Our interaction lab runs virtual-reality trials in which people grasp and feel objects that are not there. We need a pneumatic haptic glove for the right hand, worn on a tether to our existing bench.

1. Volume: 20 a year, assembled by hand.
2. Fit: palm girth about 220 mm, wrist girth about 175 mm. The wearer puts it on with the other hand, unaided.
3. Grip: from 40° of finger bend, closing the hand meets resistance equal to at least 3 N at each fingertip. The thumb meets at least 2 N anywhere in its range.
4. Touch: at least 3.5 N on all five fingertips and 6 N at three places in the palm. Thumb, index and middle fingertips also feel a sideways drag of at least 0.8 mm and 1.5 N.
5. Timing: fingertip touch within 50 ms, grip within 0.15 s.
6. Freedom: without air, the fingers close by 80° at the knuckle, 90° at the middle joint and 60° at the end joint. The thumb spreads through 45° and the wrist bends 50° either way. Loss of air frees the hand.
7. Bench: eight regulated air outlets, four of 0 to 0.6 bar and four of 0 to 3 bar, four on-off outlets at 5.5 bar, and 5 V. There are no others. Electronics on the glove: 0.2 W.
8. Sensing: bend at two joints of every digit, and contact of the thumb with the side of the index finger, the ring fingertip and the little fingertip. Our cameras must be able to follow the hand and each digit.
9. Mass at most 150 g without the tether; length at most 240 mm from the middle fingertip.
10. The tether may be tugged with 50 N.
11. Duty: indoors, one-hour sessions, 10,000 grasps a year.
12. Cost: aim for €4,000 a glove, with no more than €5,000 of tooling in all.
13. The maker is a prototype shop with machining, sheet work, laser cutting, a sewing room, 3D printing, rubber and plastics moulding and electronics assembly, and has outside suppliers for castings, extrusions and springs.

**Design reasoning**

**What the hand asks for**

The grip load sets the drives. The middle finger is the worst case: its pad lies 81 mm beyond the knuckle's axis, so 3 N there needs 243 N mm. The middle joint, 37 mm from the pad, needs 111 N mm. Touch needs five fingertip chambers, three in the palm and three for drag. With four finger brakes and one for the thumb, that makes sixteen chambers, and the bench has twelve outlets.

**Braking from the palm side**

One option is a tape along the back of each finger, clamped by air. The back lies 16 mm from the knuckle's axis and 12.5 mm from the middle joint's. A fist of 90° and 100° would then draw 25 + 22 = 47 mm of tape through the clamp, with a return spring that the wearer always feels. It would also take the side that the cameras see.

I put a strip of air pockets on the palm side instead. Pockets 11.5 mm wide, 3.8 mm thick (5.6 mm at the strip's ends) and 9.5 mm high stand at a pitch of 6 mm. As the finger closes, filled pockets press flank on flank. At 3 bar that is 0.3 × 7.7 × 7.6 = 17.6 N, acting 16.1 mm from the knuckle's axis: 284 N mm, or 3.5 N at the middle fingertip. The middle joint gets at least 239 N mm.

The pockets are pleated knit, dipped in polyurethane to 0.25 mm, so that they fold flat when vented. They are welded to a coated backing. The needle passes only through a 1.8 mm margin outside the weld.

**Where 17.6 N goes in a soft glove**

Stretch mesh cannot hold that thrust; the strip would only push its own ends apart. Each strip's root therefore sits on a 1 mm nylon plate across the palm, and its far part is sewn to two tape loops round the finger. A 0.5 mm braided cord ties the first loop back to the plate and to a webbing band on the back of the hand, in four runs of about 4.4 N. It slides through two eyes close to the height of the knuckle's axis, so bending hardly changes its length. Crossed tapes, which meet on the middle joint's axis, tie the two loops together.

The shell is 0.4 mm nylon mesh. Over the middle joint the back must lengthen by 12.5 mm × 1.75 rad = 22 mm on 30 mm of free cloth, so the sensor is fixed at its ends only, and the cover along one seam.

**The thumb needs a pull**

The thumb's root has two crossing axes, which a row of pockets cannot follow. A bought braided air muscle, 10 by 47 mm, lies along the ball of the thumb. At 3 bar and a braid angle of 46° it pulls 18 N, at 13.6 mm from each axis. That is 0.25 N m, or 2.6 N at a pad 94 mm out. The pull varies with braid angle, which the check takes up.

**Pressing and dragging the skin**

Each pad is a stiff cap or a limp pouch over a dished film of soft PVC, which carries a small acrylic tactor. The dish rolls through until its film is taut, so it cannot balloon. At 0.6 bar the little finger's 70 mm² gives 4.2 N and the middle finger's 79 mm² gives 4.8 N. The palm's smallest pad gives 7.0 N. Ring and little finger get pouches that fold in a fist.

For drag, a flat tube beside the fingertip grows round and narrow when filled, and draws the pad sideways against an elastic stay. At 2 bar and 1 mm the tube pulls 8.7 N and the stay takes 7 N, which leaves 1.7 N.

**Sixteen chambers from twelve outlets**

Sixteen small solenoid valves at about 5 g each would add 80 g and take the glove past 150 g. I use one valve block: two aluminium plates with a silicone membrane between them. At 40 × 31 × 10.8 mm it weighs at most 36 g before its fittings.

Its valves stand in four rows of four. A pilot at 5.5 bar shuts a row, and the chambers behind it keep their air. A vented row takes the pressure of its rails. Four rails run at up to 0.6 bar for the pads and four at up to 3 bar for the rest, two valves to a rail. The strips' row and the row for the thumb, index, middle and ring fingertips share no rail. They stand open together, so the strips and these four fingertips need no switching. The little fingertip, the palm, the thumb's muscle and the drag tubes take a second turn. With the pilots gone, every valve opens.

**Wrist, tether and signals**

The length limit keeps equipment off the forearm. The 44 × 24 mm board lies across the back of the wrist, with the tether socket beside it. Twelve O-ring ports push the plug off with 19.2 mm² × 3.64 N/mm² = 70 N, which one M4 thumb screw holds. A straight tug of 50 N presses the port block onto the socket's frame, so its two M2 screws are not loaded. The frame's saddle passes the tug on at 3.6 N to each of fourteen sewing holes. The plug hangs about 15 mm off the wrist, so the upper seven are also pulled outward, at about 7 N each.

Cameras lose the fingers in a fist, so ten U-shaped elastic tapes with conductive silicone read the bend. Silver-inked cloth tracks report contact, and eighteen bought reflective markers serve the cameras. Air lines run down the sides and backs of the fingers, with loops as slack at the hand's edge and over the wrist. Digit plugs have four ways and the supply plug five, so 5 V cannot reach a sensor input.

**Made without hard tooling**

Moulds for three cap shapes, at perhaps €3,000 each, would break the tooling limit for 120 caps a year. Caps are printed in tough resin. The palm plate, board case and socket frame are printed in nylon powder. Cloth is laser-cut, then curved or heat-set on a form. The plates are milled and cross-drilled, and only the membrane needs a press mould.

**Assembly and service**

Strips, pads, muscle and valve block are built and leak-tested apart. Each digit is sewn to the palm and takes its pad, bend sensors, strip, cord and frame, then its drag drive. The valve block, socket, board and finger markers follow, and the lines last, with the straps closed over them. A slit at the little-finger edge lets the hand in; a hook flap and a ladder-lock buckle close it. Board and valves open with screws, but a failed strip must be unpicked.

**Check against the brief**

Four changes named below are not yet in the model that follows; all four hold up its release.

- Volume: met; every process suits 20 a year.
- Fit and unaided donning: to be tested.
- Finger grip: to be tested, as the margin is thin. The strip gives 3.5 N at the weakest finger, but the cord pulls 2 mm to the palm side of the knuckle's axis, which takes off 17.6 × 2 = 35 N mm and leaves about 3.1 N. The end joints are not braked, so the wearer feels it at the middle bone. On a straight finger it is only about 0.5 N.
- Thumb grip: missed. It gives 2.6 N in mid-range, but about 1 N at the open end, where the braid reaches 51°. The muscle must be replaced by one that still pulls 2 × 94 / 13.6 = 13.8 N there; its length, bore and braid angle have to be worked out for 45° of spread, and it may stand out further.
- Fingertip and palm pressure: at least 4.2 N and 7.0 N by calculation at the start of the stroke. It falls as the film draws taut, so the far end of the stroke is to be tested.
- Drag: met by calculation, 1 mm and 1.7 N with the pad vented. A pressing pad tightens the stay by about 2.4 N, which still leaves about 4.6 N at 0.8 mm.
- Timing: missed at the little fingertip when all five touch at once, since it waits for the second turn and takes about 70 ms. Its line must branch from the ring fingertip's at the valve block, so that both fill in the first turn; they then feel the same pressure, and their time is to be tested. The two lines reach the block at opposite edges, so the branch's way round it, past the rails' lines, and the stopping of the outlet that it frees have to be worked out. The rest is to be tested; I expect 35 ms for the other fingertips and 0.1 s for the strips. The thumb's muscle shares a rail with the little finger's strip and waits for the strips, which leaves it 0.05 s; whether the new one fills in that time has to be worked out.
- Finger freedom: laid out for 90°, 100° and 70°; to be tested on wearers.
- Thumb spread: missed, 30° of 45°: 5° away from the palm and 25° toward it, where from about 21° its loop also presses on the 8 mm neck that joins the palm plate to the webbing. The neck must stay, so the thumb's cloth and lines must be laid out anew to open 24° away from the palm, as 24 + 21 = 45.
- Wrist bend: to be tested; the loops are cut for 60°.
- Air loss: met when rails and pilots vent together, as when the plug is pulled. The bench must dump both, since a pilot left on keeps the chambers behind it full.
- Bench outlets: met, all twelve used. Power: missed. With all ten bend sensors fed at once, as now drawn, it is 5 V × 45 mA = 0.225 W, about an eighth too much. Each sensor, 450 Ω at rest behind 680 Ω, takes 3.3 V / 1,130 Ω = 2.9 mA, so the board must be changed to feed them one at a time: 45 − 9 × 2.9 = 19 mA, or about 0.1 W, to be measured.
- Sensing: ten bends and three contacts provided; accuracy to be tested. Markers are only stuck on and may pull off; their hold, and whether the cameras can follow the hand and each digit by them, are to be tested.
- Mass: 115 g estimated, to be weighed. Length: met, about 215 mm.
- Tug: the stitches are lightly loaded in a straight pull, at about 8 N a hole; the sewn saddle is to be tested, also with a sideways tug.
- Duty: to be tested. The strip weld sees about 0.3 × 11.5 × 3.8 / (2 × 6) = 1.1 N/mm in peel, and its life is the main risk, followed by the sensors' coating.
- Cost: not costed; the glove has to be priced against €4,000, and the membrane's mould and the forms against €5,000, before release. Printing, flat-cut cloth and bought fittings serve it; the boarding forms and valve-plate holes nearly eleven diameters deep work against it.

design.py (build123d, millimetres) builds the pieces and their assembly, and ends with product, the parts list, where each made piece names the folder of its shop programs. Its other words: bodies: what moves as one, the first standing still; joins: how the copies of a body hold; joints: a tree, each at 0 in the pose drawn; cables: drawn only; order: each copy with the way it comes from, and how far; show: about six seconds of the product at work; stands: false if it is held, hung or bolted down; mounted: what a wall, door or bench holds; slings: cloth or cord fast to two bodies; bends: pressed aside as the other moves; yearly: how many are made in a year; spec: the ratings, loads, sizes and flows of such a product; drives: what moves each axis; tools: tool points with their payload. Part 1 of 4:

FILE: design.py
import math
from bisect import bisect
from functools import cache
from itertools import accumulate

from build123d import *


def frame(origin, lean, pitch, roll):
    """X runs toward the fingertips, Z out of the palm side, Y toward the little finger."""
    return Pos(origin) * Rot(0, -lean, 0) * Rot(pitch, 0, 0) * Plane((0, 0, 0), (0, 0, 1), (0, -1, 0)).location * Rot(-roll, 0, 0)


# The glove has the shape of the open right hand that wears it
HAND = frame((0, 12, 20), 15, -8, 20)
DIGIT = {  # at the seam above the web, on the palm side
    "index": frame((40.5, -18, 141), 1, 3, 32),
    "middle": frame((19, -9, 143.5), 8, 3, 23),
    "ring": frame((-5.5, 2, 136), 17, 3, 12),
    "little": frame((-31, 8, 117), 31, 3, 2),
    "thumb": frame((33, -40, 94), -13, 27, 80),
}
FINGERS = ("index", "middle", "ring", "little")
SIZE = {"index": "long", "middle": "long", "ring": "long", "little": "short", "thumb": "thumb"}
TIP_OF = {"index": "tip", "middle": "tip", "ring": "ring", "little": "little", "thumb": "tip"}

# The wearer's joints, in the middle of the digit
KNUCKLE_RUN, KNUCKLE_Z = {"index": -24, "middle": -29, "ring": -23, "little": -18}, -12  # along the strip
MIDDLE_AT = {"long": (18, 0, -10.5), "short": (14.5, 0, -9.5), "thumb": (9, 0, -7)}
END_Z = -9.5
THUMB_ROOT = Pos(-43, 6, -7) * Rot(-45, 0, 0)  # a saddle joint, whose two axes are Y and Z

CLOTH, KNIT, WEBBING = 0.5, 0.4, 1  # straps and tape; mesh and light tape; bands round palm and wrist
FILM, THIN_FILM = 0.3, 0.25  # backings and traces; diaphragms, and the coated knit of strips and patches
LAY = 0.05  # between layers that are sewn or bonded

# Shell, in rows of (x, y0, y1, z0, z1, fullness, side seam)
FLAT = (5, 2.1)  # flat on the palm side, round on the back
PALM_ROWS = [(-36, -16, 45, -21, 21, 2.3, 0), (-12, -26, 39, -21, 21, 2.4, 0), (8, -44, 34, -20, 22, (3, 2.6), 0), (30, -64, 29, -18, 21, (3.6, 3), 0),
             (50, -77, 22, -17, 17, (3.8, 3.2), 0), (68, -85, 14, -16, 13, (3.8, 3.2), 0), (101, -87, 0, -14, 9, 3, 0)]
PALM_END = (16, "dome")
KNUCKLE_ROWS = {
    "index": [(-42, -6, 27, -19, -9, 2.5, -14), (-31, -15, 28, -28, -1, (4, 2.3), -13), (-25, -17, 25, -29, 0, FLAT, -13), (-12, -16, 18, -26, 0, FLAT, -12), (0, -12, 10, -22, 0, FLAT, -11)],
    "middle": [(-47, 14, 35, -20, -8, 2.5, -14), (-36, 6, 34, -27, -1, (2.8, 2.3), -13), (-30, 2, 31, -28, 0, (3.2, 2.1), -13), (-13, -9, 18, -26, 0, FLAT, -12), (0, -12, 10, -22, 0, FLAT, -11)],
    "ring": [(-41, 14, 35, -21, -9, 2.5, -14), (-30, 5, 33, -27, -1, (2.8, 2.3), -13), (-24, 0, 28, -28, 0, (3.2, 2.1), -13), (-11, -10, 16, -25, 0, FLAT, -12), (0, -12, 10, -22, 0, FLAT, -11)],
    "little": [(-38, 7, 21, -22, -11, 2.5, -15), (-27, -1, 22, -27, -1, (4, 2.3), -13), (-21, -5, 19, -27, 0, FLAT, -13), (-10, -11, 12, -24, 0, FLAT, -11), (0, -11, 10, -20, 0, FLAT, -10)],
    "thumb": [(-70, 8, 28, -12, 1, 2.2, -7), (-58, -3, 34, -20, 4, 2.3, -7), (-44, -8, 36, -23, 6, 2.4, -7), (-22, -11, 32, -25, 9, 2.4, -7), (0, -14, 14, -23, 9, 2.3, -7)],
}
FINGER_ROWS = {
    "long": [(0, -12, 10, -22, 0, FLAT, -11), (14, -13, 10, -23, 0, FLAT, -11), (26, -12, 10, -21, 0, FLAT, -10), (36, -10, 11, -19, 0, FLAT, -9)],
    "short": [(0, -11, 10, -20, 0, FLAT, -10), (11, -10, 11, -20, 0, FLAT, -10), (21, -9, 11, -19, 0, FLAT, -9), (29, -9, 11, -18, 0, FLAT, -8)],
    "thumb": [(0, -14, 14, -23, 9, 2.3, -7), (9, -14, 13, -24, 9, 2.4, -7), (21, -12, 12, -22, 6, (3, 2.1), -8), (32, -10, 11, -19, 0, FLAT, -9)],
}
TIP_ROWS = {
    "tip": [(0, -10, 11, -19, 0, FLAT, -9), (9, -10, 13, -19, 0, (3.2, 2.2), -9), (28.5, -9, 12.5, -18, 0, (2.8, 2.3), -9)],
    "ring": [(0, -10, 11, -19, 0, FLAT, -9), (11, -9, 11.5, -18, 0, FLAT, -8), (23.5, -9.5, 9.5, -16, 0, (5, 2.4), -6)],
    "little": [(0, -9, 11, -18, 0, FLAT, -8), (9, -9, 11.5, -17, 0, FLAT, -7), (19, -9, 10, -15, 0, (5, 2.4), -6)],
}
TIP_END = {"tip": (15, "dome"), "ring": (5, "dome"), "little": (5, "dome")}
WELT, WELT_GAP = 1.6, 2  # seam allowance, turned outward; a gap in it passes a tip pad's line
WELT_FROM = {"tip": (20.5, 35), "ring": (0, 13), "little": (0, 11), "short": (5.5, 35)}  # x, on the little-finger side and on the thumb side
CREASE, WINDOW_WIDE, WINDOW_HOLE, WINDOW_PITCH = 7, 13, 1.2, 1.8  # open mesh at the end joint
BRACE_WIDE, BRACE_SLANT = 2.6, 16  # two white tapes, which cross on the axis of the middle joint
BRACE_LONG, BRACE_SIDE = {"long": 29, "short": 21}, {"index": 1, "middle": -1, "ring": -1, "little": -1}
PALM_BAND = {  # x, y, inside the shell: it passes between the rooms of thumb and knuckles, and is open at the little-finger edge
    1: ((50, 12), (50, -36), (56, -41), (61, -49), (62, -60), (58, -71), (54, -76), (54, -90), (62, -90), (63, -79), (76, -71), (86, -61), (78, -50), (90, -35), (82, -25),
        (93, -15), (81, -5), (84, 13.5), (72, 14)),
    -1: ((40, 22), (40, 11), (61, -16), (61, -62), (55, -74), (55, -90), (61, -90), (61, -81), (69, -77), (75, -59), (84, -57), (84, -43), (79, -39), (79, -29), (84, -27),
         (84, -19), (77, -9), (75, 2), (64, 13)),
}
ROOT_SEAT, SEAT_HOLES = (-1.5, 6.1, 10.4), (-4, -2.2, 2.2, 4)  # under a strip's root: from, to behind its last rib, width; across it
BAND_HOLES = [*((52.5, y) for y in range(-32, 9, 8)), (58, -38), (63.5, -48), (64.5, -58), (62, -68), (68, 3), *((74.5, y) for y in (-48, -26, -8))]
BAND_SEAM_HOLES = [(x, 2.5) for x in (56.5, 59.5)]  # x, z, where its halves meet
BAND_VENTS, VENT_D, NEEDLE_HOLE = [(x, y) for x in (60, 68) for y in range(-30, 0, 8)], 5.5, 1
CORD, CORD_EYE_WIDE, EYE_Z = 0.5, 3, -10  # a finger's cord is of braided polyethylene, which does not stretch
CUFF = Plane((0, -10, 29), z_dir=(0.08, 0, 1))  # upper edge of the cuff band
CUFF_WIDE = 11
KEEPER = ((0, -10), 10, -21, -0.5)  # on the cuff: place, width, slant, lean of the cuff there
OPENING, OPENING_TO = 1, 30  # a slit along the little-finger edge lets the hand in
FLAP, FLAP_SPAN, LOOP_PATCH_SPAN = Rot(-43, 0, 0), (22, 142), (0, 145)  # hook and loop tape shut it, over so many degrees of the wrist
FLAP_INSET = 1.5  # from the edges of the wrist base
THREAD, FINE_THREAD = 0.9, 0.5  # lines of stitches
PALM_SEAMS = (  # x, y
    ((102, -69), (94.5, -62.5), (85, -52), (77, -42.5), (66, -34.5), (55, -26), (43, -18.5), (29, -11.5), (15, -6.5)),
    ((104, -42), (98, -38), (89.5, -30.5), (81, -22), (73.5, -15)),
    ((86, -7.5), (80, -6), (73, -3), (68, 2)),
    ((52, -7), (45.5, -1), (34, 5), (21, 10.5)),
    ((71, -53.5), (69.5, -45.5), (66, -35.5)),
)
THENAR_SEAM = ((-48, 1.5), (-34, 3.5), (-18, 5), (-2, 4.5), (12, 4.5), (22, 2.5), (31, -1))  # x, z
SLEEVE_SEAM, CAP_SEAM = ((-42, 0.6), (-33, 1.8), (-24, 2.6), (-14, 2.4), (-4, 1.4)), ((6, 0), (7.9, -2), (8, -7), (7.9, -12), (7, -14.5))
RED_LOOP = ((2.5, 11.9, -9.5), (5, 14.6, -10), (8.5, 16.4, -10.5), (11.5, 15.6, -11.5), (12.5, 13.2, -12.5))  # of thread, beside the middle finger's pad
TAG_STITCHES = [((-41.5, z), (-36.5, z)) for z in (-15.7, -17.5, -19.3)]
BINDING, BINDING_WIDE = ((29.5, -3), (25.5, -1.5), (22.8, -3), (22, -7.8)), 2.4  # dark tape below the lower tab
ROOT_TAPE = {"index": (17, 8, 69.5), "middle": (23, 12, 77.5), "ring": (20, 12, 80), "little": (16, 8, 80)}  # length, width, x at which it ends
ROOT_TAPE_SLANT, ROOT_TAPE_FROM = -38, 7  # z, at the edge of the hand

# Loops inside the seams of each digit: y0, y1, z0, z1, corner radii at the palm side and at the back
LOOP = {
    "large": (-11.3, 9.3, -21.5, 0, 5.8, 9.9), "medium": (-9.5, 9.8, -18.4, 0, 6.5, 9.4), "crease": (-9.3, 10.4, -18.4, -0.5, 4.9, 9.3),
    "small": (-9.8, 9.3, -19.5, 0, 5.1, 9.2), "least": (-8.5, 10.5, -17.3, 0, 6.5, 9.2), "little crease": (-8.4, 10.5, -17.3, -0.5, 4.8, 9.1),
    "thumb": (-13, 12.4, -22.5, 8.5, 12.3, 12.3), "joint": (-9.5, 10.5, -18.5, -0.5, 5.6, 9.5),
}
LOOP_WIDE, CREASE_LAP = 5, 1
NOTCH_WIDE, EYE_NOTCH = (18.4, 14), 4.6  # at the near and the far seam; at the sides of the near one
EYE_X, EYE_R, EYE_LAP, EYE_NECK = 1.05, 1.5 * CLOTH, 2.5, 68  # an eye's fold and its radius; its two ends lie together so far, behind a neck of that slant
CORD_EYE = ((LOOP_WIDE - LAY, CLOTH / 2), 180, [(LOOP_WIDE - LAY - EYE_X, EYE_R, -180 - EYE_NECK), (LAY, EYE_R, EYE_NECK), (EYE_LAP, 0, 0)])

# Ribbed strips
RIB_PITCH, RIB_WIDE, RIB_THICK, END_RIB_THICK = 6, 11.5, 3.8, 5.6
RIB_HIGH, RIB_EDGE = 9.5, 1.8
STRIP = {"index": (11, 30, 27), "middle": (12, 30, 31), "ring": (11, 30, 32.5), "little": (9, 23.5, 36)}  # ribs, first rib, turn toward the palm
TURN_FROM, TURN_RADIUS, RIB_FAN = -1, 14, 0.6
CHANNEL_WIDE, CHANNEL_HIGH = 5, 0.3  # joins the pockets
WELD, SEWING_MARGIN = 1.5, 1.8  # round an air chamber; outside the weld
STRIP_WIDE, STRIP_END, STRIP_CORNER = RIB_WIDE + 2 * WELD, END_RIB_THICK / 2 + WELD, 4

# Barbed stubs: diameter, bore, length of the shank, diameter and thickness of the collar, length of the stem, diameter of the barb
STUB, MAIN_STUB = (1.2, 0.8, 2.5, 2, 0.5, 3, 1.5), (2.4, 1.6, 4, 3.4, 0.6, 5, 2.8)  # for tube of 1 and of 2 mm bore
STUB_D, STUB_SHANK, STUB_COLLAR, MAIN_D = STUB[0], STUB[2], STUB[3], MAIN_STUB[0]
GLUED, LEAD_IN, DRILL_POINT = 0.05, 0.2, 0.3  # play of a stub or dowel; chamfer of its hole; in diameters

# Pads: length, width, corner radii at the far and the near end, height, edge radius, rim
PAD = {
    "tip": (18.5, 13.2, 6.4, 5.6, 4, 3, 2), "ring": (18, 13, 5.8, 1.2, 1.7, 0.6, WELD), "little": (14.6, 12.6, 5.8, 1.2, 1.7, 0.6, WELD),
    "oval": (28, 12, 5.5, 4.5, 3.1, 2.2, 1.5), "keyhole": (23.4, 10.4, 5, 4.5, 3.5, 2.5, 1.5),
}
KEYHOLE_D, KEYHOLE_AT = 16.4, 7
RIM_THICK, EAR_LONG = 0.7, 13  # a tip pad's rim has square ears, which take its tapes
PAD_AT = {"tip": Pos(13.2, 2, THIN_FILM - KNIT), "ring": Pos(11, 1, THIN_FILM + LAY), "little": Pos(9, 1, THIN_FILM + LAY)}
PALM_PADS = {  # the side pad lies partly under the strap
    "thenar": ("keyhole", HAND * Pos(28, -24, 21) * Rot(0, 4.5, 0) * Rot(0, 0, -21) * Pos(0, 0, 0.45)),
    "centre": ("oval", HAND * Pos(32, -4.3, 20.6) * Rot(-2, 8, 0) * Rot(0, 0, -30) * Pos(0, 0, 0.4)),
    "side": ("oval", HAND * Pos(30.5, 15.2, 18.3) * Rot(-15, 9.5, 0) * Rot(0, 0, -27) * Pos(2, 0, 0.58)),
}
# Inside a pad. The well: x, length, width. The inlet: the stub's collar, X toward its mouth
WELL = {"tip": (-1, 12.4, 11), "ring": (-1, 12.4, 11.6), "little": (1, 11.4, 11), "oval": (1.5, 21, 10), "keyhole": (KEYHOLE_AT, 14, 14)}
WELL_HIGH, WELL_SLOPE, DISH_SIDE = 2.4, 35, 1.8
DISH_DEEP = {"tip": 1.5, "ring": 1, "little": 1, "oval": 1.5, "keyhole": 1.5}
INLET_Z, INLET_BOSS, TUNNEL = 1.5, 3.5, 2.4
PAD_INLET = {
    "tip": Pos(7, 0, INLET_Z), "ring": Pos(-7.3, -8.3, STUB_D / 2) * Rot(0, 0, -112), "little": Pos(-5.4, -8, STUB_D / 2) * Rot(0, 0, -100),
    "oval": Pos(-11, 0, INLET_Z) * Rot(0, 0, 180), "keyhole": Pos(-8, 3, INLET_Z) * Rot(0, 0, 125),
}
HOOD = {"tip": 3, "oval": 3, "keyhole": 2}  # of the inlet's boss, past the collar
BEAK_LONG, BEAK_WIDE, EYELET = 3.3, 2.4, 0.9  # a patch's rim runs out to a point, which is tacked down through an eyelet
TACTOR, TIP_WINDOW = (7, 6), (12.9, 1.4, 22, 17)  # presses the skin; the window's x, y, length and width
THUMB_ELECTRODE = (11, 6)  # on the thumb's pad
TRACE_WIDE, TRACE_PITCH, TRACE_SPAN = 1, 2.9, 8.6
TRACE_RUNS, TRACE_X = {"ring": 6, "little": 5}, {"ring": -0.7, "little": -0.5}
SIDE_TRACE = (Pos(24, -6.2) * Rot(0, 0, -55), 5, 2, 6, 2.9, 5)  # on the index finger: place, runs, pitch, span, stagger, tail

# Shear drive: a flat tube that does not stretch lies in two sleeves, whose flanges are sewn to a tape round the nail. Filled, it grows
# round and narrow, and draws the pad round the fingertip by its tabs, against a stiff elastic stay on the other side. Its section
SHEAR_WIDE, SHEAR_THICK, SHEAR_WALL, SHEAR_WELD = 5.5, 1.5, 0.15, 2
SHEAR_Z, SLEEVE_LONG = -9, 10
FLANGE, FLANGE_SLANT = 3.4, 26  # the two ends of a sleeve lie together on the tape, and take the stitches
SHEAR = {"finger": ((-0.5, -11.75), 0, [(17, 6, 34), (SLEEVE_LONG, 0, 0)]), "thumb": ((-6, -12.15), 2, [(22.3, 6, 25), (SLEEVE_LONG, 0, 0)])}
SLEEVE_FROM = {"finger": (1.5, 0), "thumb": (7.5, 0)}  # along the tube's two straights
TABS = {"finger": ((7.3, 4, 7.1), (2, 4, 6.1)), "thumb": ((12.5, 5, 6.8), (0, 7, 6))}  # start along the straight, width, reach toward the pad
STAY, STAY_AT = (0, 12, 3), (19.2, 11.7)
TAB_LAP, TAB_FOOT = 2, 2.5  # on the pad's rim; on the sleeve or the shell
ANCHOR_TAPE, NAIL_TAPE, NAIL_BAND = (0.2, 25, -9.6), (12, 25, -9.6), (0.2, 11.8, -9.6)  # from, to, z; on the thumb it is white and red

# Thumb brake: a braided air muscle in a sleeve along the ball of the thumb. Its cap is lashed to the thumb's loop, its foot corded to the wrist
BRAKE = Pos(0, -14, -7) * Rot(0, 0, -7.8)  # on the surface
BRAKE_D, BRAKE_BORE, BRAKE_LONG = 10, 9.4, 47
BRAKE_SLEEVE, BRAKE_SLEEVE_LONG, SLEEVE_SUNK, SLEEVE_BACK_EDGE = (13.4, 7.4), 44, 2.2, 0.75
NECK_D, NECK_LONG, PLUG_LONG = 8.4, 3, 4.5  # a plug's barb, behind its neck, is as wide as the bore
FERRULE_LONG, FERRULE_WALL, FERRULE_BITE = 2.6, 0.3, 0.07
CAP_LONG, CAP_D, FOOT_LONG = 5, 9, 9
EYE_D, CAP_EYE_AT, FOOT_EYE_AT = 1.5, 2, 6  # for the lashing and the cord
BRAKE_CORD = ((28.5, -16, 30), (26.2, -2, 13))  # its way to the wrist base
CAP_TAPE, THENAR_PATCH = (3.6, -7, 7.1, 12), (-17.5, -17.7, 34, 6.4)  # x, z, length, width
THENAR_TAG = (-39, -50, 8, 8)  # x, turn, length, width

# Sensors and markers on the back
SENSOR_WIDE, SENSOR_SLIT, SENSOR_END = 5, 0.8, 2.5  # so much of each end is sewn on
SENSOR_GAP = 0.7  # between a digit's two sensors, on the saddle
KNUCKLE_SENSOR = {  # closed end, turn, roll, heading, steps of (flat, radius, angle)
    "index": ((-31, 3.5, -28.5), -8, 0, -13, [(1.5, 20, 29), (12, 33, 4), (6, 3, -25), (3, 0, 0)]),
    "middle": ((-36, 10.5, -27.2), -17, -1, -4, [(5.5, 58, 11), (5, 51, 12), (5, 5, -22), (3, 0, 0)]),
    "ring": ((-33, 18, -26.8), -29, 4, -18, [(1, 27, 27), (1, 37, 4), (17.5, 5, -4), (9, 0, 0)]),
    "little": ((-31, 10, -26.9), -19, 2, -10, [(1.5, 33, 28), (6.5, 50, 6), (1.5, 3, -11), (7, 0, 0)]),
    "thumb": ((-42, 12, -24.3), -16, -4, -3, [(17.5, 32, 4), (5.5, 32, 5), (13, 23, -9), (3, 0, 0)]),
}
FINGER_SENSOR = {
    "long": ((35.5, 0, -19.4), -177, 1, -13, [(4.5, 70, 2), (10, 31, 17), (8, 0, 0)]),
    "short": ((28.5, 0, -18.3), -179, 4, -9, [(3, 20, 2), (9.5, 37, 7), (9, 0, 0)]),
    "thumb": ((31.5, 1.5, -19.4), 184, -3, -16, [(7, 60, 3), (7, 26, 22), (3, 0, 0)]),
}
SENSOR_OHMS = 450  # at rest
SADDLE = (-1, 6, -10, 0.5)  # tape set into the back, which holds a sensor's end: from, to, z, fall of its ends
COVER_ROWS = {  # inside of the red flap over a sensor's far end
    "long": [(22, -13.2, 10.6, -22.9, 0, FLAT, -10.5), (36, -10.9, 11.5, -20, 0, FLAT, -9)],
    "short": [(18, -9.7, 11.1, -20.4, 0, FLAT, -9.5), (29, -9.5, 11.1, -19, 0, FLAT, -8)],
    "thumb": [(10, -14.5, 13.2, -25.8, 9, 2.3, -7), (32, -10.1, 11.1, -20, 0, 2.1, -9)],
}
COVER_FROM = {"long": (-10.5, 0), "short": (-11, 0), "thumb": (-10.5, 0.5)}  # z, fall of its ends
MARKER_D, MARKER_X = 4, 7
MARKER_TURN = {"index": (35, 25), "middle": (35, 25), "ring": (35, -25), "little": (35, -25), "thumb": (34, 60)}  # on the finger and on the nail

# Straps: start, heading, steps of (flat, radius, angle), and edges as (height at x = y = 0, rise along x, rise along y)
ULNAR = Pos(-47.5, 17.5, 44) * Rot(0, -11, 0)
ULNAR_COURSE, ULNAR_SLANTS = ((28.5, -19.5), 170, [(13.5, 18.25, -180), (4.8, 0, 0)]), (0, 10)
ULNAR_EDGES = ((-13.5, 0.68, -0.3), (14.5, 0.12, -0.05))
TONGUE = [(27, 5), (9.5, 16.5), (5.5, 22), (-4.5, 28), (-11, 29.5), (-18, 29.5), (-18, 20.5), (-4.5, 20.5), (2, 18.5), (4, 11.5), (27, -5.5)]  # on the ulnar strap's first flat
TONGUE_END, TONGUE_ROUND = 2, 40  # inside the ulnar strap: a flat, and so many degrees of its curve
TONGUE_RISE, TONGUE_RUN, TONGUE_TAIL = 4, 13, 12  # degrees and length from the strap's point to the buckle's lip; the free end
BUCKLE, BUCKLE_CHEEK, BUCKLE_BACK = (-3.2, 25, 10, 13), 1.5, 2  # x from its lip, y, length, width; its side walls; the wall that it is sewn on by
LIP_R, BAR_OFF, BAR_SLANT = 0.5, 3.2, 20  # its bar lies so far from the lip, and so many degrees below it
RADIAL = Pos(52, 4, 43) * Rot(0, 30, 0)
RADIAL_COURSE, RADIAL_SLANTS = ((-8.7, -37.5), 74, [(29.8, 16, 21), (0.5, 5, 75), (8.5, 0, 0)]), (0, 5)
RADIAL_EDGES = ((-22, 0, -0.12), (22, 0.95, 0))
HEEL = Pos(9, -14.4, 36.3) * Rot(0, -5, 0)
HEEL_COURSE = ((-3, 0.8), -15, [(7, 6, -39), (16, 6, 54), (20, 0, 0)])
HEEL_WIDE = 10
GUIDE = Pos(66, -4, 124) * Rot(0, 12, 0)
GUIDE_COURSE, GUIDE_SLANTS = ((-6, -15.6), 45, [(12, 5, 105), (10.6, 0, 0)]), (0, 35)
GUIDE_WIDE = 10
SNAP_D, SNAP_HIGH = 11, 2.2
TIE = Pos(10.5, -0.5, 1.3) * Rot(14, -21, -18)  # from the middle strip's inlet
TIE_COURSE = ((-4.2, 0.25), 0, [(0.8, 0.8, 80), (0.6, 1.4, -80), (1.9, 1.4, -80), (0.6, 0.8, 80), (0.8, 0, 0)])
TIE_WIDE = 2.5
LEAD_TAB = ((0, 0.25), 0, [(0.8, 0.75, 75), (0.1, 0.9, -150), (0.1, 0.75, 75), (0.8, 0, 0)])
LEAD_TAB_WIDE = 3.5
GATHERER = Pos(84, 12, 69.5) * Rot(-30, 0, 15)
GATHERER_D, GATHERER_BORE, GATHERER_LONG = 9.5, 5.8, 7
COUPLER_D, COUPLER_LONG = 3.4, 9  # the two ends of a line are bonded into it

AIR_LINE, THIN_LINE, MAIN_LINE, LEAD = 2, 1.6, 3, 1  # outside diameters
# A pad's line, from its stub round the finger to the nail, in steps of (flat, radius, angle). A patch's lies under its lead
ROUND_TIP = {"tip": [(0, 5.3, -70), (1, 12, -75)], **{tip: [(0, 5.2, -55)] * 2 for tip in ("ring", "little")}}

# Valve chip on the back of the hand
CHIP = HAND * Pos(55, -25.5, -22.2) * Rot(0, -3, 0) * Rot(180, 0, 25)
CHIP_SIZE, CHIP_CORNER, CHANNEL_PLATE, PILOT_PLATE = (40, 31), 3, 6.8, 4
VALVE_PITCH, VALVE_ROWS, VALVE_STAGGER = 7, 4, 1.75
RECESS, RECESS_CORNER, RECESS_DEEP = (32, 28.5), 3, 0.55  # the plates close on the land round it
WEB, BEAD, BEAD_D = 0.5, 1.5, 5  # the membrane has a round bead about each valve
SEAT_D, SEAT_DEEP, VALVE_HOLE, SIDE_HOLE_OFF = 6.6, 0.3, 0.8, 1.3  # between its two seats a bead is squeezed by 23%, mid-plate by 21%
RAIL_Z, OUTLET_Z, OUTLET_OFF, PILOT_Z, BORE_PAST = 1.9, 4.7, 1.5, 2.1, 0.3
CHIP_SCREW_X = 17.8
CHIP_SCREWS = [(way * CHIP_SCREW_X, k * VALVE_PITCH) for way in (-1, 1) for k in (-1, 0, 1)]
CHIP_DOWELS, DOWEL_D, DOWEL_LONG = [(-CHIP_SCREW_X, -13.3), (17, 13.6)], 1.5, 6  # unlike places, so that the plates screw together one way round only
STOPPER_LONG = 4
CHIP_MARKERS = [(-10, -8), (2, 9), (10, -6)]
SCREW_D, SCREW_HOLE, INSERT_D, INSERT_LONG, INSERT_BOSS = 2, 2.2, 3, 3, 6

# Wrist board and tether socket
CASE = Pos(-14, 41, 16) * Rot(0, 0, 169) * Rot(90, 0, 0)
BOARD, BOARD_CORNER, BOARD_THICK, BOARD_Z, BOARD_HOLES = (44, 24), 1, 1, 3, [(-18.5, -8), (18.5, -8)]
CASE_WALL, CASE_HIGH, CASE_PLAY, LID_THICK = 1.2, 7.6, 0.5, 1.7
CASE_FOOT = (-6, 28)  # x, length
LID_GAP, COMB_SLOT = 0.4, 3.6  # the lid bears on the board, not on the walls; its comb passes the wires and keeps the plugs in
PLUG_X, TETHER_PLUG_Y = [-8.2, 0, 8.2, 16.4, -16.4], 0.5  # in the order of the digits; at the end nearest the socket
HEADER, PLUG, PLUG_NOSE = (6, 4.25, 2.9), (5, 2, 2.8), (4.4, 3, 1.8)  # JST SH, four ways, side entry
DIGIT_WAYS, SUPPLY_WAYS, WAY_PITCH = 4, 5, 1  # the plug that brings the tether's supply is too wide for a digit's socket
PLUG_GRIP, MOUTH_IN = 0.04, 0.8  # of its friction lock; of its socket, from the board's edge
SOCKET, SHROUD_DEEP = Pos(32.5, 31, 5.5) * Rot(0, 0, 130), 4.5
SHROUD, SHROUD_SADDLE = (43, 22), (31, 15.5, 2.4)  # the frame's length and width; the saddle's width, upper edge, thickness
SEWING_HOLES, SEWING_D = [(x, z) for z in (2.5, 7) for x in range(-12, 13, 4)], 1.5
LANYARD_EYE, LANYARD_D = (-20, 12), 3
PORT_BLOCK, BLOCK_CORNER, BLOCK_SCREW, SCREW_SUNK = (40, 19, 5), 9, 17.6, 1.5
PORT_PITCH, PORT_FROM = 6, 5.5
TETHER_PORTS = [(way * (PORT_FROM + k * PORT_PITCH), row * PORT_PITCH) for way, k in ((-1, 1), (-1, 0), (1, 0), (1, 1)) for row in (-1, 0, 1)]
O_RING, GLAND_D, GLAND_DEEP, PLUG_WINDOW = (3, 1), 4.95, 0.8, (29, 18)  # ISO 3601, 3 x 1: squeezed by 20%, it fills 85% of its gland
TETHER_SCREW = 4  # M4, the thumb screw of the tether's plug
CONTACTS, CONTACTS_AT, CONTACT_PITCH = (8.4, 2.4, SHROUD_DEEP), (9, -12.5), 2


# ---- Smooth bodies through rows
def section(x, y0, y1, z0, z1, n, mid, slope, side):
    """The outline across X at x: y0 to y1 wide at height mid, z0 to z1 high. n: 2 an ellipse, 6 nearly square."""
    y, half, edges = (y0 + y1) / 2, (y1 - y0) / 2, []
    for high, power in zip((z1 - mid, z0 - mid), n):
        lean = min(slope * abs(high), 0.6 * half)
        turns = [k * math.pi / 200 for k in range(201)]
        rise = [abs(math.sin(t)) ** (2 / power) if 0 < k < 200 else 0 for k, t in enumerate(turns)]
        fine = [(x, y + (half - lean * r) * math.copysign(abs(math.cos(t)) ** (2 / power), math.cos(t)), mid + high * r) for t, r in zip(turns, rise)]
        run = [0, *accumulate(math.dist(a, b) for a, b in zip(fine, fine[1:]))]
        spots = [(bisect(run, s := run[-1] * k / 12) - 1, s) for k in range(1, 12)]
        points = [fine[0], *(tuple(u + (v - u) * (s - run[i]) / (run[i + 1] - run[i]) for u, v in zip(fine[i], fine[i + 1])) for i, s in spots), fine[-1]]
        ways = [Vector(0, -lean, way * high).normalized() * (run[-1] / 12) for way in (1, -1)]
        edges.append(Edge.make_spline(points, ways, parameters=list(range(13)), scale=False))
    return Wire([edges[side < 0], Edge.make_line((x, y0, mid), (x, y1, mid))] if side else edges)


def domed(row, depth):
    """Rows that close an end over depth."""
    x, y0, y1, z0, z1, n, mid = row
    y = (y0 + y1) / 2
    return [(x - depth * (1 - math.sqrt(1 - f * f)), y + (y0 - y) * f, y + (y1 - y) * f, mid + (z0 - mid) * f, mid + (z1 - mid) * f, n, mid)
            for f in (1, 0.99, 0.97, 0.93, 0.87, 0.8, 0.7, 0.6, 0.5, 0.4, 0.3, 0.2, 0.12)]


def even(rows, count):
    """Rows at even steps, on curves that pass through the given ones and never overshoot them."""
    flat = [(*r[:5], *(r[5] if isinstance(r[5], tuple) else (r[5], r[5])), r[6]) for r in rows]
    steps = [math.hypot(b[0] - a[0], max(abs(v - u) for u, v in zip(a[1:5], b[1:5]))) for a, b in zip(flat, flat[1:])]
    rates = [[(v - u) / h for u, v in zip(a, b)] for a, b, h in zip(flat, flat[1:], steps)]
    slopes = [rates[0], *([2 * p * q / (p + q) if p * q > 0 else 0 for p, q in zip(a, b)] for a, b in zip(rates, rates[1:])), rates[-1]]
    out = []
    for i in range(count):
        s, k = i * sum(steps) / (count - 1), 0
        while k < len(steps) - 1 and s > steps[k]:
            s, k = s - steps[k], k + 1
        t, h = s / steps[k], steps[k]
        r = [(1 + 2 * t) * (1 - t) ** 2 * a + t * (1 - t) ** 2 * h * p + t * t * (3 - 2 * t) * b + t * t * (t - 1) * h * q for a, b, p, q in zip(flat[k], flat[k + 1], slopes[k], slopes[k + 1])]
        out.append((*r[:5], (r[5], r[6]), r[7]))
    return out


def body(rows, depth=0.0, side=0, end=None, past=0.0):
    """A solid along X through rows, depth under their surface (over it, if negative). side: 1 the palm half, -1 the back half.
    end: (length, "dome") closes it. past: it runs so far beyond its open ends and its side seam, to hollow another."""
    near = [(rows[max(k - 1, 0)], rows[min(k + 1, len(rows) - 1)]) for k in range(len(rows))]
    rows = [(r[0], *(r[i] + depth * math.hypot(1, (b[i] - a[i]) / (b[0] - a[0])) * (1 if i % 2 else -1) for i in range(1, 5)), *r[5:]) for r, (a, b) in zip(rows, near)]
    if end:
        rows = rows[:-1] + domed((rows[-1][0] - depth, *rows[-1][1:]), end[0] - depth)
    rows = even(rows, 24 if end else 11)
    beyond = lambda a, b: (*(u + (u - v) * past / abs(a[0] - b[0]) for u, v in zip(a[:5], b[:5])), *a[5:])
    rows[0] = beyond(rows[0], rows[1])
    if not end:
        rows[-1] = beyond(rows[-1], rows[-2])
    return Solid.make_loft([section(*r[:6], r[6] - side * past, 0.03, side) for r in rows])


@cache
def skin(rows, side, under, thick, end):
    with BuildPart() as half:
        add(body(rows, under, side, end))
        add(body(rows, under + thick, side, end, 0.2), mode=Mode.SUBTRACT)
    return half.part


def layer(rows, side, under=0.0, thick=KNIT, end=None):
    """Half a skin of that thickness, its outside so far under the surface of rows."""
    return skin(tuple(rows), side, under, thick, end)


def overlay(rows, side, outline, end=None, toward=None, thick=KNIT):
    """Cloth that lies on the surface of rows, within an outline seen along Z, or thrown toward one side."""
    cloth = layer(rows, side, -LAY - thick, thick, end)
    with BuildPart() as patch:
        extrude(outline, amount=40, dir=toward or (0, 0, 1), both=not toward)
        add(cloth, mode=Mode.INTERSECT)
    return patch.part


@cache
def fine_rows(rows, end):
    return [(*r[:5], *r[5], r[6]) for r in even([*rows[:-1], *domed(rows[-1], end[0])] if end else rows, 200)]


def row_at(rows, x, end=None):
    """y0, y1, z0, z1, fullness of the palm side and of the back, side seam"""
    fine = fine_rows(tuple(rows), end)
    a, b = fine[(k := bisect(fine, (x,), 1, len(fine) - 1)) - 1], fine[k]
    return [u + (v - u) * (x - a[0]) / (b[0] - a[0]) for u, v in zip(a[1:], b[1:])]


def within(rows, at, end=None):
    if not rows[0][0] <= at.X <= rows[-1][0]:
        return False
    y0, y1, z0, z1, front, back, mid = row_at(rows, at.X, end)
    high, power = (z1 - mid, front) if at.Z > mid else (z0 - mid, back)
    return abs((at.Y - (y0 + y1) / 2) / ((y1 - y0) / 2 - 0.03 * abs(at.Z - mid))) ** power + abs((at.Z - mid) / high) ** power < 1


def on_back(rows, x, turn=0):
    """A place on the back at x, so far round from the middle toward +Y; Z points outward."""
    def point(x, turn):
        y0, y1, z0, _, _, power, mid = row_at(rows, x)
        sin, cos = math.sin(math.radians(turn)), math.cos(math.radians(turn))
        reach = (abs(sin) ** power + cos ** power) ** (-1 / power)
        return Vector(x, (y0 + y1) / 2 + ((y1 - y0) / 2 - 0.03 * (mid - z0) * cos * reach) * sin * reach, mid + (z0 - mid) * cos * reach)

    along, round_ = point(x + 1, turn) - point(x - 1, turn), point(x, turn + 5) - point(x, turn - 5)
    return Plane(point(x, turn), along, round_.cross(along)).location


def stroke(points, wide, plane):
    """A line of that width through points."""
    with BuildSketch(plane) as line:
        with BuildLine():
            Spline(points)
        trace(line_width=wide)
    return line.sketch


def main(part):
    """The piece without its offcuts."""
    return max(part.solids(), key=lambda s: s.volume)


def without(part, rooms):
    with BuildPart() as rest:
        add(part)
        for room in rooms:
            add(room, mode=Mode.SUBTRACT)
    return main(rest.part)


def seen_from(here, there, shape):
    """A shape of the frame there, in the frame here."""
    return shape.moved(here.inverse() * there)


# ---- Tape and webbing, cut flat and rolled
def course(start, heading, steps):
    """Points along steps of (flat, radius, angle): each flat's ends, and its roll's middle and end."""
    at, out = Vector(*start), []
    for flat, radius, angle in steps:
        way = Vector(1, 0).rotate(Axis.Z, heading)
        turn = at + way * flat
        centre = turn + way.rotate(Axis.Z, math.copysign(90, angle)) * radius
        on = [centre + (turn - centre).rotate(Axis.Z, angle * f) for f in (0.5, 1)]
        out.append((at, turn, *on))
        at, heading = on[1], heading + angle
    return out


def level(low, high):
    return (low, 0, 0), (high, 0, 0)


def webbing(path, edges, slants=(0, 0)):
    """A band that stands along Z on its path, between two edges of (height, rise along x, rise along y).
    Its first and last flat may be cut at a slant, to meet the shell."""
    points = course(*path)
    ends = [Plane(tip, tip - root, (tip - root).cross(Vector(0, 0, 1))) for tip, root in (points[0][:2], points[-1][1::-1])]
    with BuildPart() as band:
        with BuildSketch():
            with BuildLine():
                for (a, b, middle, end), (_, radius, _) in zip(points, path[2]):
                    Line(a, b)
                    if radius:
                        ThreePointArc(b, middle, end)
            trace(line_width=CLOTH)
        extrude(amount=60, dir=(0, 0, 1), both=True)
        for (high, x, y), keep in zip(edges, (Keep.TOP, Keep.BOTTOM)):
            split(bisect_by=Plane((0, 0, high), z_dir=(-x, -y, 1)), keep=keep)
        for end, slant in zip(ends, slants):
            if slant:
                with BuildSketch(end):
                    with Locations(Pos(0, edges[1][0]) * Rot(0, 0, -slant)):
                        Rectangle(20, 120, align=(Align.MIN, Align.CENTER))
                extrude(amount=CLOTH, both=True, mode=Mode.SUBTRACT)
    return band.part


def first_flat(path, off=0.0):
    """A plane beside a band's first flat, off to its left: X runs along the band, Y up, Z to its right."""
    way = Vector(1, 0).rotate(Axis.Z, path[1])
    return Plane(Vector(*path[0]), way, way.rotate(Axis.Z, -90)).offset(-off)


def loop_course(loop):
    """Round the finger, from a butt seam on its little-finger side. A finger's loop rises to the strip through a notch."""
    y0, y1, z0, z1, front, back = LOOP[loop]
    side, wide, half = z1 - z0 - front - back, y1 - y0, CLOTH / 2
    steps = [(side / 2 - 0.1, front - half, 90), (wide - 2 * front, front - half, 90), (side, back - half, 90), (wide - 2 * back, back - half, 90), (side / 2 - 0.1, 0, 0)]
    return (y1 - half, z0 + back + side / 2 + 0.1), 90, steps


@cache
def make_loop(loop):
    """Tape that does not stretch, inside a seam: it ties the panels and the strip to one bone of the finger."""
    return webbing(loop_course(loop), level(0, LOOP_WIDE))


@cache
def make_crease(loop):
    """Stretch mesh round the end joint; it laps into the fingertip."""
    return webbing(loop_course(loop), level(0, CREASE + CREASE_LAP))


@cache
def make_window():
    """Open mesh on the palm side of the end joint."""
    with BuildPart() as window:
        with BuildSketch():
            RectangleRounded(CREASE, WINDOW_WIDE, 3)
            for row, count in ((-1, 5), (0, 6), (1, 5)):
                with Locations((row * WINDOW_PITCH, 0)), GridLocations(0, WINDOW_PITCH, 1, count):
                    Circle(WINDOW_HOLE / 2, mode=Mode.SUBTRACT)
        extrude(amount=CLOTH)
    return window.part


def seam_x(digit):
    return FINGER_ROWS[SIZE[digit]][-1][0]


def across(digit, x):
    """The place of a loop that starts at x."""
    return DIGIT[digit] * Plane.YZ.offset(x).location


def tip_frame(digit):
    return DIGIT[digit] * Pos(seam_x(digit) + CREASE, 0, 0)


# ---- Shell: knitted nylon mesh, in a palm-side and a back panel for each section, sewn along the sides.
# Where no welt shows, the edges meet in a flatlock seam, whose stitches bridge them and take no allowance.
@cache
def palm_body(depth=0.0):
    return body(PALM_ROWS, depth, end=PALM_END)


@cache
def knuckle_body(digit, depth=0.0):
    return body(KNUCKLE_ROWS[digit], depth, past=0.3)


def in_hand(plane):
    return Plane(HAND.inverse() * plane.location)


def notch(row, wide):
    """At a seam, the loop rises through the panel to the strip."""
    return Pos(row[0], (row[1] + row[2]) / 2) * Box(2 * LOOP_WIDE + 0.2, wide, 10)


def band_room(x0, x1, low, fall=0.0):
    """Behind a finger; its edges fall by so much toward each side."""
    with BuildPart() as room:
        with BuildSketch(Plane.YZ.offset(x0)):
            Polygon((-30, low - 30), (30, low - 30), (30, low - 30 * fall), (0, low), (-30, low - 30 * fall), align=None)
        extrude(amount=x1 - x0)
    return room.part


def opening():
    """The back's panels end so far short of the seam on the little-finger side."""
    return Solid.make_box(OPENING_TO + 60, 60, OPENING + 1, Plane((-60, 0, -OPENING)))


def root_place(digit):
    """Under a strip's last rib, X toward the wrist."""
    return on_strip(digit, rib_runs(digit)[-1]) * Rot(0, 0, 180)


@cache
def root_seat(digit, over=0.0):
    """It rises from the palm band through the shell, to the strip's backing."""
    near, far, wide = ROOT_SEAT
    with BuildPart() as seat:
        with BuildSketch(Plane(root_place(digit)).offset(40 * over)):
            with Locations(((near + far) / 2, 0)):
                RectangleRounded(far - near + 2 * over, wide + 2 * over, 1 + over)
        extrude(amount=-4 - 41 * over)
    return seat.part


def make_palm_panel(side):
    wells = [seen_from(HAND, place, extrude(well_outline(pad), 6, both=True)) for pad, place in PALM_PADS.values()]
    windows = [*wells, *(seen_from(HAND, DIGIT[d], root_seat(d, LAY)) for d in FINGERS)] if side > 0 else [opening()]
    with BuildPart() as panel:
        add(layer(PALM_ROWS, side, end=PALM_END))
        split(bisect_by=in_hand(Plane.XY), keep=Keep.TOP)
        for digit, place in DIGIT.items():
            add(seen_from(HAND, place, knuckle_body(digit, KNIT)), mode=Mode.SUBTRACT)
        for window in windows:
            add(window, mode=Mode.SUBTRACT)
    return main(panel.part)


def within_band(side, cloth):
    with BuildPart() as band:
        with BuildSketch(Plane.XY.offset(-side)):
            Polygon(PALM_BAND[side], align=None)
            if side > 0:
                fillet(vertices(), 3)
        extrude(amount=30, dir=(0, 0, side))
        add(cloth, mode=Mode.INTERSECT)
    return band.part


def make_palm_band_back():
    """Webbing that does not stretch. It holds the fingers' cords; the ulnar strap draws the open band tight"""
    return within_band(-1, layer(PALM_ROWS, -1, KNIT + LAY, WEBBING, PALM_END))


def make_palm_band_front():
    """A nylon plate, which bends with the palm and is stiff in its own plane. Each strip's root is bonded and sewn on a seat of it"""
    under, inside = KNIT + LAY, KNIT + LAY + WEBBING - 0.1
    rooms = {d: seen_from(HAND, DIGIT[d], knuckle_body(d, inside)) for d in FINGERS} | {"palm": palm_body(inside)}
    skins = {d: seen_from(HAND, DIGIT[d], layer(KNUCKLE_ROWS[d], 0, under, WEBBING)) for d in FINGERS} | {"palm": layer(PALM_ROWS, 1, under, WEBBING, PALM_END)}
    plates = [without(within_band(1, skin), [room for other, room in rooms.items() if other != name]) for name, skin in skins.items()]
    seats = [seen_from(HAND, DIGIT[d], root_seat(d) - knuckle_body(d, inside - 0.2)) - palm_body(inside - 0.2) for d in FINGERS]
    roots = [HAND.inverse() * DIGIT[d] * root_place(d) * Pos(STRIP_END, 0) for d in FINGERS]
    with BuildPart() as band:
        for part in (*plates[::-1], *seats):
            add(part)
        with BuildSketch():
            for places, d in ((BAND_HOLES, SEWING_D), (BAND_VENTS, VENT_D)):
                with Locations(places):
                    Circle(d / 2)
        extrude(amount=30, mode=Mode.SUBTRACT)
        with BuildSketch(Plane.XZ):
            with Locations(BAND_SEAM_HOLES):
                Circle(SEWING_D / 2)
        extrude(amount=90, mode=Mode.SUBTRACT)
        with Locations(roots):
            Box(SEWING_MARGIN + 0.1, STUB_COLLAR, 0.6, align=(Align.MIN, Align.CENTER, Align.CENTER), mode=Mode.SUBTRACT)
            with Locations([(NEEDLE_HOLE / 2 + 0.2, y) for y in SEAT_HOLES]):
                Cylinder(NEEDLE_HOLE / 2, 12, mode=Mode.SUBTRACT)
    return main(band.part)


def welt(rows, side, starts, end=None):
    """A panel's seam allowance: it stands out from the side seam, back to back with the other panel's."""
    seam = [(x, row_at(rows, x, end)[-1]) for x in (k * (rows[-1][0] + 2 * WELT * bool(end)) / 16 for k in range(17))]
    outside, inside = body(rows, -WELT, end=end), body(rows, KNIT / 2, end=end, past=0.2)
    with BuildPart() as flange:
        with BuildSketch(Plane.XZ):
            with BuildLine():
                under, over = ([(x, z + side * off) for x, z in seam] for off in (LAY, LAY + KNIT))
                Spline(under)
                Spline(over)
                Line(under[0], over[0])
                Line(under[-1], over[-1])
            make_face()
        extrude(amount=20, both=True)
        add(outside, mode=Mode.INTERSECT)
        add(inside, mode=Mode.SUBTRACT)
        for x, align in zip(starts, (Align.MIN, Align.MAX)):
            with Locations((x + LAY, -3, 0)):
                Box(60, 30, 60, align=(Align.MAX, align, Align.CENTER), mode=Mode.SUBTRACT)
    return flange.part

def make_knuckle_panel(digit, side):
    """From the palm to the web. Neighbours share one room, and meet in a seam."""
    here, k = DIGIT[digit], (*FINGERS, "", "thumb").index(digit)
    with BuildPart() as panel:
        add(layer(KNUCKLE_ROWS[digit], side))
        add(seen_from(here, HAND, palm_body(-LAY)), mode=Mode.SUBTRACT)
        if side > 0 and digit in FINGERS:
            add(root_seat(digit, LAY), mode=Mode.SUBTRACT)
        for j, other in enumerate(FINGERS):
            if abs(j - k) == 1:
                add(seen_from(here, DIGIT[other], knuckle_body(other, KNIT if j > k else -LAY)), mode=Mode.SUBTRACT)
    return main(panel.part)


@cache
def make_finger_panel(size, side):
    """The back is free to stretch from the saddle to its far seam: a fist asks 77% of it, 88% of the little finger's and 69% of the thumb's."""
    rows = FINGER_ROWS[size]
    notches = [notch(row, wide) for row, wide in zip((rows[0], rows[-1]), NOTCH_WIDE)]
    welts = [welt(rows, side, WELT_FROM[size])] if size in WELT_FROM else []
    eyes, saddle = Pos(0, 0, EYE_Z) * Box(2 * LOOP_WIDE, 40, EYE_NOTCH), band_room(*SADDLE)
    with BuildPart() as panel:
        add([layer(rows, side), *welts])
        if side < 0:
            add(saddle, mode=Mode.SUBTRACT)
        elif size != "thumb":
            add(notches, mode=Mode.SUBTRACT)
        if size != "thumb":
            add(eyes, mode=Mode.SUBTRACT)
    return panel.part


@cache
def make_brace(size, side):
    """They tie the finger's two loops together, and keep their length as it bends."""
    x, _, z = MIDDLE_AT[size]
    with BuildSketch(Plane.XZ) as cross:
        with Locations((x, z)):
            for way in (-1, 1):
                Rectangle(BRACE_LONG[size], BRACE_WIDE, way * BRACE_SLANT)
    return overlay(FINGER_ROWS[size], 0, cross.sketch, toward=(0, side, 0))


@cache
def make_tip_panel(tip, side):
    """The palm side has a window, through which the pad reaches the skin."""
    rows, end, (x, y, long, wide) = TIP_ROWS[tip], TIP_END[tip], TIP_WINDOW
    gap = Solid.make_box(20, WELT_GAP, 40, Plane((rows[-1][0] - end[0], PAD_AT[tip].position.Y - WELT_GAP / 2, -30)))
    allowance = welt(rows, side, WELT_FROM[tip], end)
    welts = [piece for piece in (allowance - gap if tip == "tip" else allowance).solids() if piece.volume > 0.3]
    window = Pos(x, y) * RectangleRounded(long, wide, 5) if tip == "tip" else PAD_AT[tip] * well_outline(tip)
    with BuildPart() as panel:
        add([layer(rows, side, end=end), *welts])
        if side > 0:
            extrude(window, amount=5, both=True, mode=Mode.SUBTRACT)
    return panel.part


def wrist_band(side, low, high, under=0.0, thick=WEBBING):
    with BuildPart() as band:
        add(layer(PALM_ROWS, side, -under - LAY - thick, thick, PALM_END))
        split(bisect_by=in_hand(low), keep=Keep.TOP)
        split(bisect_by=in_hand(high), keep=Keep.BOTTOM)
        if side < 0:
            add(opening(), mode=Mode.SUBTRACT)
    return band.part


def make_cuff(side):
    return wrist_band(side, CUFF.offset(-CUFF_WIDE), CUFF)


def make_wrist_base(side):
    """Webbing that does not stretch. Strapped behind the heel of the hand, it carries the board and the tether's socket"""
    return wrist_band(side, Plane.XY, CUFF.offset(-CUFF_WIDE))


def closure(side, under, thick, span):
    band = wrist_band(side, Plane.XY.offset(FLAP_INSET), CUFF.offset(-CUFF_WIDE - FLAP_INSET), under, thick)
    with BuildPart() as tape:
        add(FLAP.inverse() * band)
        for angle, keep in zip(span, (Keep.TOP, Keep.BOTTOM)):
            split(bisect_by=Plane(Rot(angle, 0, 0)), keep=keep)
    return tape.part


def make_loop_patch():
    """Loop tape on the front of the wrist base"""
    return closure(1, WEBBING + LAY, CLOTH, LOOP_PATCH_SPAN)


def make_wrist_flap():
    """Hook tape. It is sewn to the back of the wrist base, is drawn tight over the opening, and laps the loop patch by 56 x 16"""
    return closure(0, WEBBING + LAY + CLOTH, WEBBING, FLAP_SPAN)


def make_keeper():
    at, wide, slant, lean = KEEPER
    cloth = wrist_band(1, CUFF.offset(-CUFF_WIDE), CUFF, WEBBING + LAY)
    with BuildPart() as keeper:
        with BuildSketch():
            with Locations(at):
                Rectangle(40, wide, slant)
        extrude(amount=40, dir=(0, lean, 1))
        add(cloth, mode=Mode.INTERSECT)
    return keeper.part


def make_binding():
    return main(overlay(FINGER_ROWS["thumb"], 1, stroke(BINDING, BINDING_WIDE, Plane.XZ.offset(-8)), toward=(0, -1, 0)))


# ---- Ribbed strips: limp pleats on a backing, under a slotted frame. Vented, they fold flat, and the finger closes freely
def on_strip(digit, s, fan=1.0):
    """The place on a strip's centre line at run s; the line turns toward the palm below the web."""
    run = max(TURN_FROM - s, 0)
    turn = min(run / TURN_RADIUS, math.radians(STRIP[digit][2]))
    rest = run - turn * TURN_RADIUS
    x = max(s, TURN_FROM) - TURN_RADIUS * math.sin(turn) - rest * math.cos(turn)
    return Pos(x, TURN_RADIUS * (1 - math.cos(turn)) + rest * math.sin(turn)) * Rot(0, 0, -fan * math.degrees(turn))


def rib_runs(digit):
    count, first, _ = STRIP[digit]
    return [first - k * RIB_PITCH for k in range(count)]


def strip_outline(digit, wide, over, corner=0.0):
    """wide across the centre line, and so far over the end ribs."""
    runs, arc = rib_runs(digit), TURN_RADIUS * math.radians(STRIP[digit][2])
    stations = (runs[0] + over, TURN_FROM, TURN_FROM - arc / 2, TURN_FROM - arc, runs[-1] - over)
    left, right = ([(on_strip(digit, s) * Pos(0, y)).position for s in stations] for y in (wide / 2, -wide / 2))
    with BuildSketch() as outline:
        with BuildLine():
            for edge in (left, right):
                Line(edge[:2])
                ThreePointArc(edge[1:4])
                Line(edge[3:])
            Line(left[0], right[0])
            Line(left[4], right[4])
        make_face()
        if corner:
            ends = (left[0], right[0], left[4], right[4])
            fillet([v for v in outline.vertices() if any((Vector(v) - end).length < 0.01 for end in ends)], corner)
    return outline.sketch


def ribs(digit):
    """Place and thickness of each rib; those at the ends are thicker, and square to the strip."""
    runs = rib_runs(digit)
    return [(on_strip(digit, s, RIB_FAN + (1 - RIB_FAN) * (s / runs[-1]) ** 2), END_RIB_THICK if s in (runs[0], runs[-1]) else RIB_THICK) for s in runs]


@cache
def pocket(thick, under):
    """Filled and free, it would swell to 6.8, which is more than the pitch: its flanks bear on the next pocket's."""
    with BuildPart() as rib:
        with BuildSketch():
            SlotOverall(RIB_WIDE - 2 * under, thick - 2 * under, rotation=90)
        extrude(amount=RIB_HIGH - under)
        fillet(rib.edges().group_by(Axis.Z)[-1], RIB_EDGE - under)
    return rib.part


def inlet_place(digit):
    """The stub's collar, X toward its mouth."""
    return on_strip(digit, rib_runs(digit)[-1] - STRIP_END) * Pos(0, 0, LAY + FILM + STUB_D / 2) * Rot(0, 0, 180)


def inlet_hood(collar, long, under):
    """Cloth over a stub's shank, which lies on z = 0."""
    radius = (STUB_D + GLUED) / 2 + THIN_FILM - under
    with BuildPart() as hood:
        with BuildSketch(Plane(collar * Plane.YZ.location).offset(under)):
            Circle(radius)
            Rectangle(2 * radius, radius + LAY, align=(Align.CENTER, Align.MAX))
        extrude(amount=-long - under)
        split(bisect_by=Plane.XY, keep=Keep.TOP)
    return hood.part


def strip_relief(digit, under):
    """Pockets, channel and inlet, over the backing at z = 0."""
    hood = inlet_hood(root_place(digit) * Pos(STRIP_END, 0, STUB_D / 2), STRIP_END, under)
    with BuildPart() as relief:
        extrude(strip_outline(digit, CHANNEL_WIDE + 2 * (THIN_FILM - under), 0), amount=CHANNEL_HIGH + THIN_FILM - under, dir=(0, 0, 1))
        for place, thick in ribs(digit):
            add(place * pocket(thick, under))
        add(hood)
    return relief.part


def strip_flange(digit):
    return strip_outline(digit, STRIP_WIDE, STRIP_END, STRIP_CORNER)


def strip_margin(digit):
    """The flange with cloth to sew all round it, and a notch for the stub's collar."""
    outline = strip_outline(digit, STRIP_WIDE + 2 * SEWING_MARGIN, STRIP_END + SEWING_MARGIN, STRIP_CORNER + SEWING_MARGIN)
    with BuildSketch() as margin:
        add(outline)
        with Locations(root_place(digit) * Pos(STRIP_END, 0)):
            Rectangle(2 * SEWING_MARGIN, STUB_COLLAR + 0.6, align=(Align.MIN, Align.CENTER), mode=Mode.SUBTRACT)
    return margin.sketch


def make_bladder(digit):
    """Fine nylon knit, set to its pleats by heat, and dipped in polyurethane, which fills it and covers both faces."""
    flange, reliefs = strip_flange(digit), (strip_relief(digit, 0), strip_relief(digit, THIN_FILM))
    with BuildPart() as bladder:
        extrude(flange, amount=THIN_FILM, dir=(0, 0, 1))
        add(reliefs[0])
        add(reliefs[1], mode=Mode.SUBTRACT)
    return bladder.part


def make_strip_backing(digit):
    """Woven nylon, coated with polyurethane on top. It is welded to the bladder's flange on the bench; its margin is sewn to the loops and the palm band."""
    margin = strip_margin(digit)
    with BuildPart() as backing:
        extrude(margin, amount=FILM, dir=(0, 0, 1))
    return backing.part


def make_strip_frame(digit):
    """Covers the welds, and is sewn on through the backing's margin."""
    margin = strip_margin(digit)
    with BuildPart() as cover:
        with BuildSketch():
            add(margin)
            for place, thick in ribs(digit):
                with Locations(place):
                    SlotOverall(RIB_WIDE, thick, rotation=90, mode=Mode.SUBTRACT)
            with Locations(root_place(digit)):
                Rectangle(2 * STRIP_END, STUB_COLLAR, align=(Align.MIN, Align.CENTER), mode=Mode.SUBTRACT)
        extrude(amount=KNIT, dir=(0, 0, 1))
    return cover.part


@cache
def make_cord_eye():
    """White tape, folded round the cord on each side of a finger's first loop. A bar tack through both ends and the loop takes the pull in shear."""
    return webbing(CORD_EYE, level(-CORD_EYE_WIDE / 2, CORD_EYE_WIDE / 2))


def eye_place(digit, side):
    """In line with the knuckle's axis; Y points outward."""
    y = LOOP["small" if digit == "little" else "large"][side > 0]
    return DIGIT[digit] * Plane((0, y, EYE_Z), (1, 0, 0), (0, 0, side)).location


@cache
def make_tube(d, bore, long):
    """Along X."""
    with BuildPart() as tube:
        with BuildSketch(Plane.YZ):
            Circle(d / 2)
            Circle(bore / 2, mode=Mode.SUBTRACT)
        extrude(amount=long)
    return tube.part


def make_root_tape(digit):
    """Pale tape, which saves the mesh from the rub of the strip's line."""
    root, (long, wide, end) = (HAND.inverse() * DIGIT[digit] * inlet_place(digit)).position, ROOT_TAPE[digit]
    with BuildSketch() as outline:
        with Locations(Pos(root.X, root.Y) * Rot(0, 0, ROOT_TAPE_SLANT) * Pos(2 - long / 2, 0)):
            RectangleRounded(long, wide, 3.5)
    cloth = overlay(PALM_ROWS, 1, outline.sketch, PALM_END, thick=CLOTH)
    with BuildPart() as tape:
        add(cloth)
        split(bisect_by=Plane.XY.offset(ROOT_TAPE_FROM), keep=Keep.TOP)
        split(bisect_by=Plane.YZ.offset(end), keep=Keep.BOTTOM)
        for finger in FINGERS:
            if abs(FINGERS.index(finger) - FINGERS.index(digit)) < 2:
                add(seen_from(HAND, DIGIT[finger], knuckle_body(finger, -LAY)), mode=Mode.SUBTRACT)
        with Locations(HAND.inverse() * DIGIT[digit] * root_place(digit)):
            Box(2 * (STRIP_END + SEWING_MARGIN + CORD), STRIP_WIDE + 2 * SEWING_MARGIN, 20, mode=Mode.SUBTRACT)
    return main(tape.part)


# ---- Pads: a stiff cap or a limp pouch on a dished diaphragm, which carries the tactor. Vented, the tactor lies flush with the lining.
# Filled, the dish rolls through until its film is taut, twice its depth further on
def pad_outline(pad, inset):
    long, wide, far, near = PAD[pad][:4]
    with BuildSketch() as outline:
        Rectangle(long - 2 * inset, wide - 2 * inset)
        fillet(outline.vertices().group_by(Axis.X)[-1], far - inset)
        fillet(outline.vertices().group_by(Axis.X)[0], near - inset)
        if pad == "keyhole":
            with Locations((KEYHOLE_AT, 0)):
                Circle(KEYHOLE_D / 2 - inset)
            fillet([v for v in outline.vertices() if abs(v.X) < KEYHOLE_AT], 3 + inset)
    return outline.sketch


def pad_rim(pad):
    outline = pad_outline(pad, -PAD[pad][6])
    with BuildSketch() as rim:
        add(outline)
        if pad == "tip":
            RectangleRounded(EAR_LONG, PAD[pad][1] + 2 * PAD[pad][6] + 0.2, 0.8)
        elif pad in TRACE_RUNS:
            with Locations((PAD[pad][0] / 2 + BEAK_LONG, 0)):
                Trapezoid(4 * BEAK_WIDE, 1.5 * BEAK_WIDE, 45, rotation=-90, align=(Align.CENTER, Align.MAX))
            with Locations((PAD[pad][0] / 2 + WELD + EYELET / 2, 0)):
                Circle(EYELET / 2, mode=Mode.SUBTRACT)
    return rim.sketch


def well_outline(pad, inset=0.0):
    x, long, wide = WELL[pad]
    with BuildSketch() as outline:
        with Locations((x, 0)):
            SlotOverall(long - 2 * inset, wide - 2 * inset) if long > wide else Circle(wide / 2 - inset)
    return outline.sketch


def stub_hole(place, past=0.0):
    return Solid.make_cylinder((STUB_D + GLUED) / 2, STUB_SHANK + past, Plane(place * Plane.YZ.location).reverse())
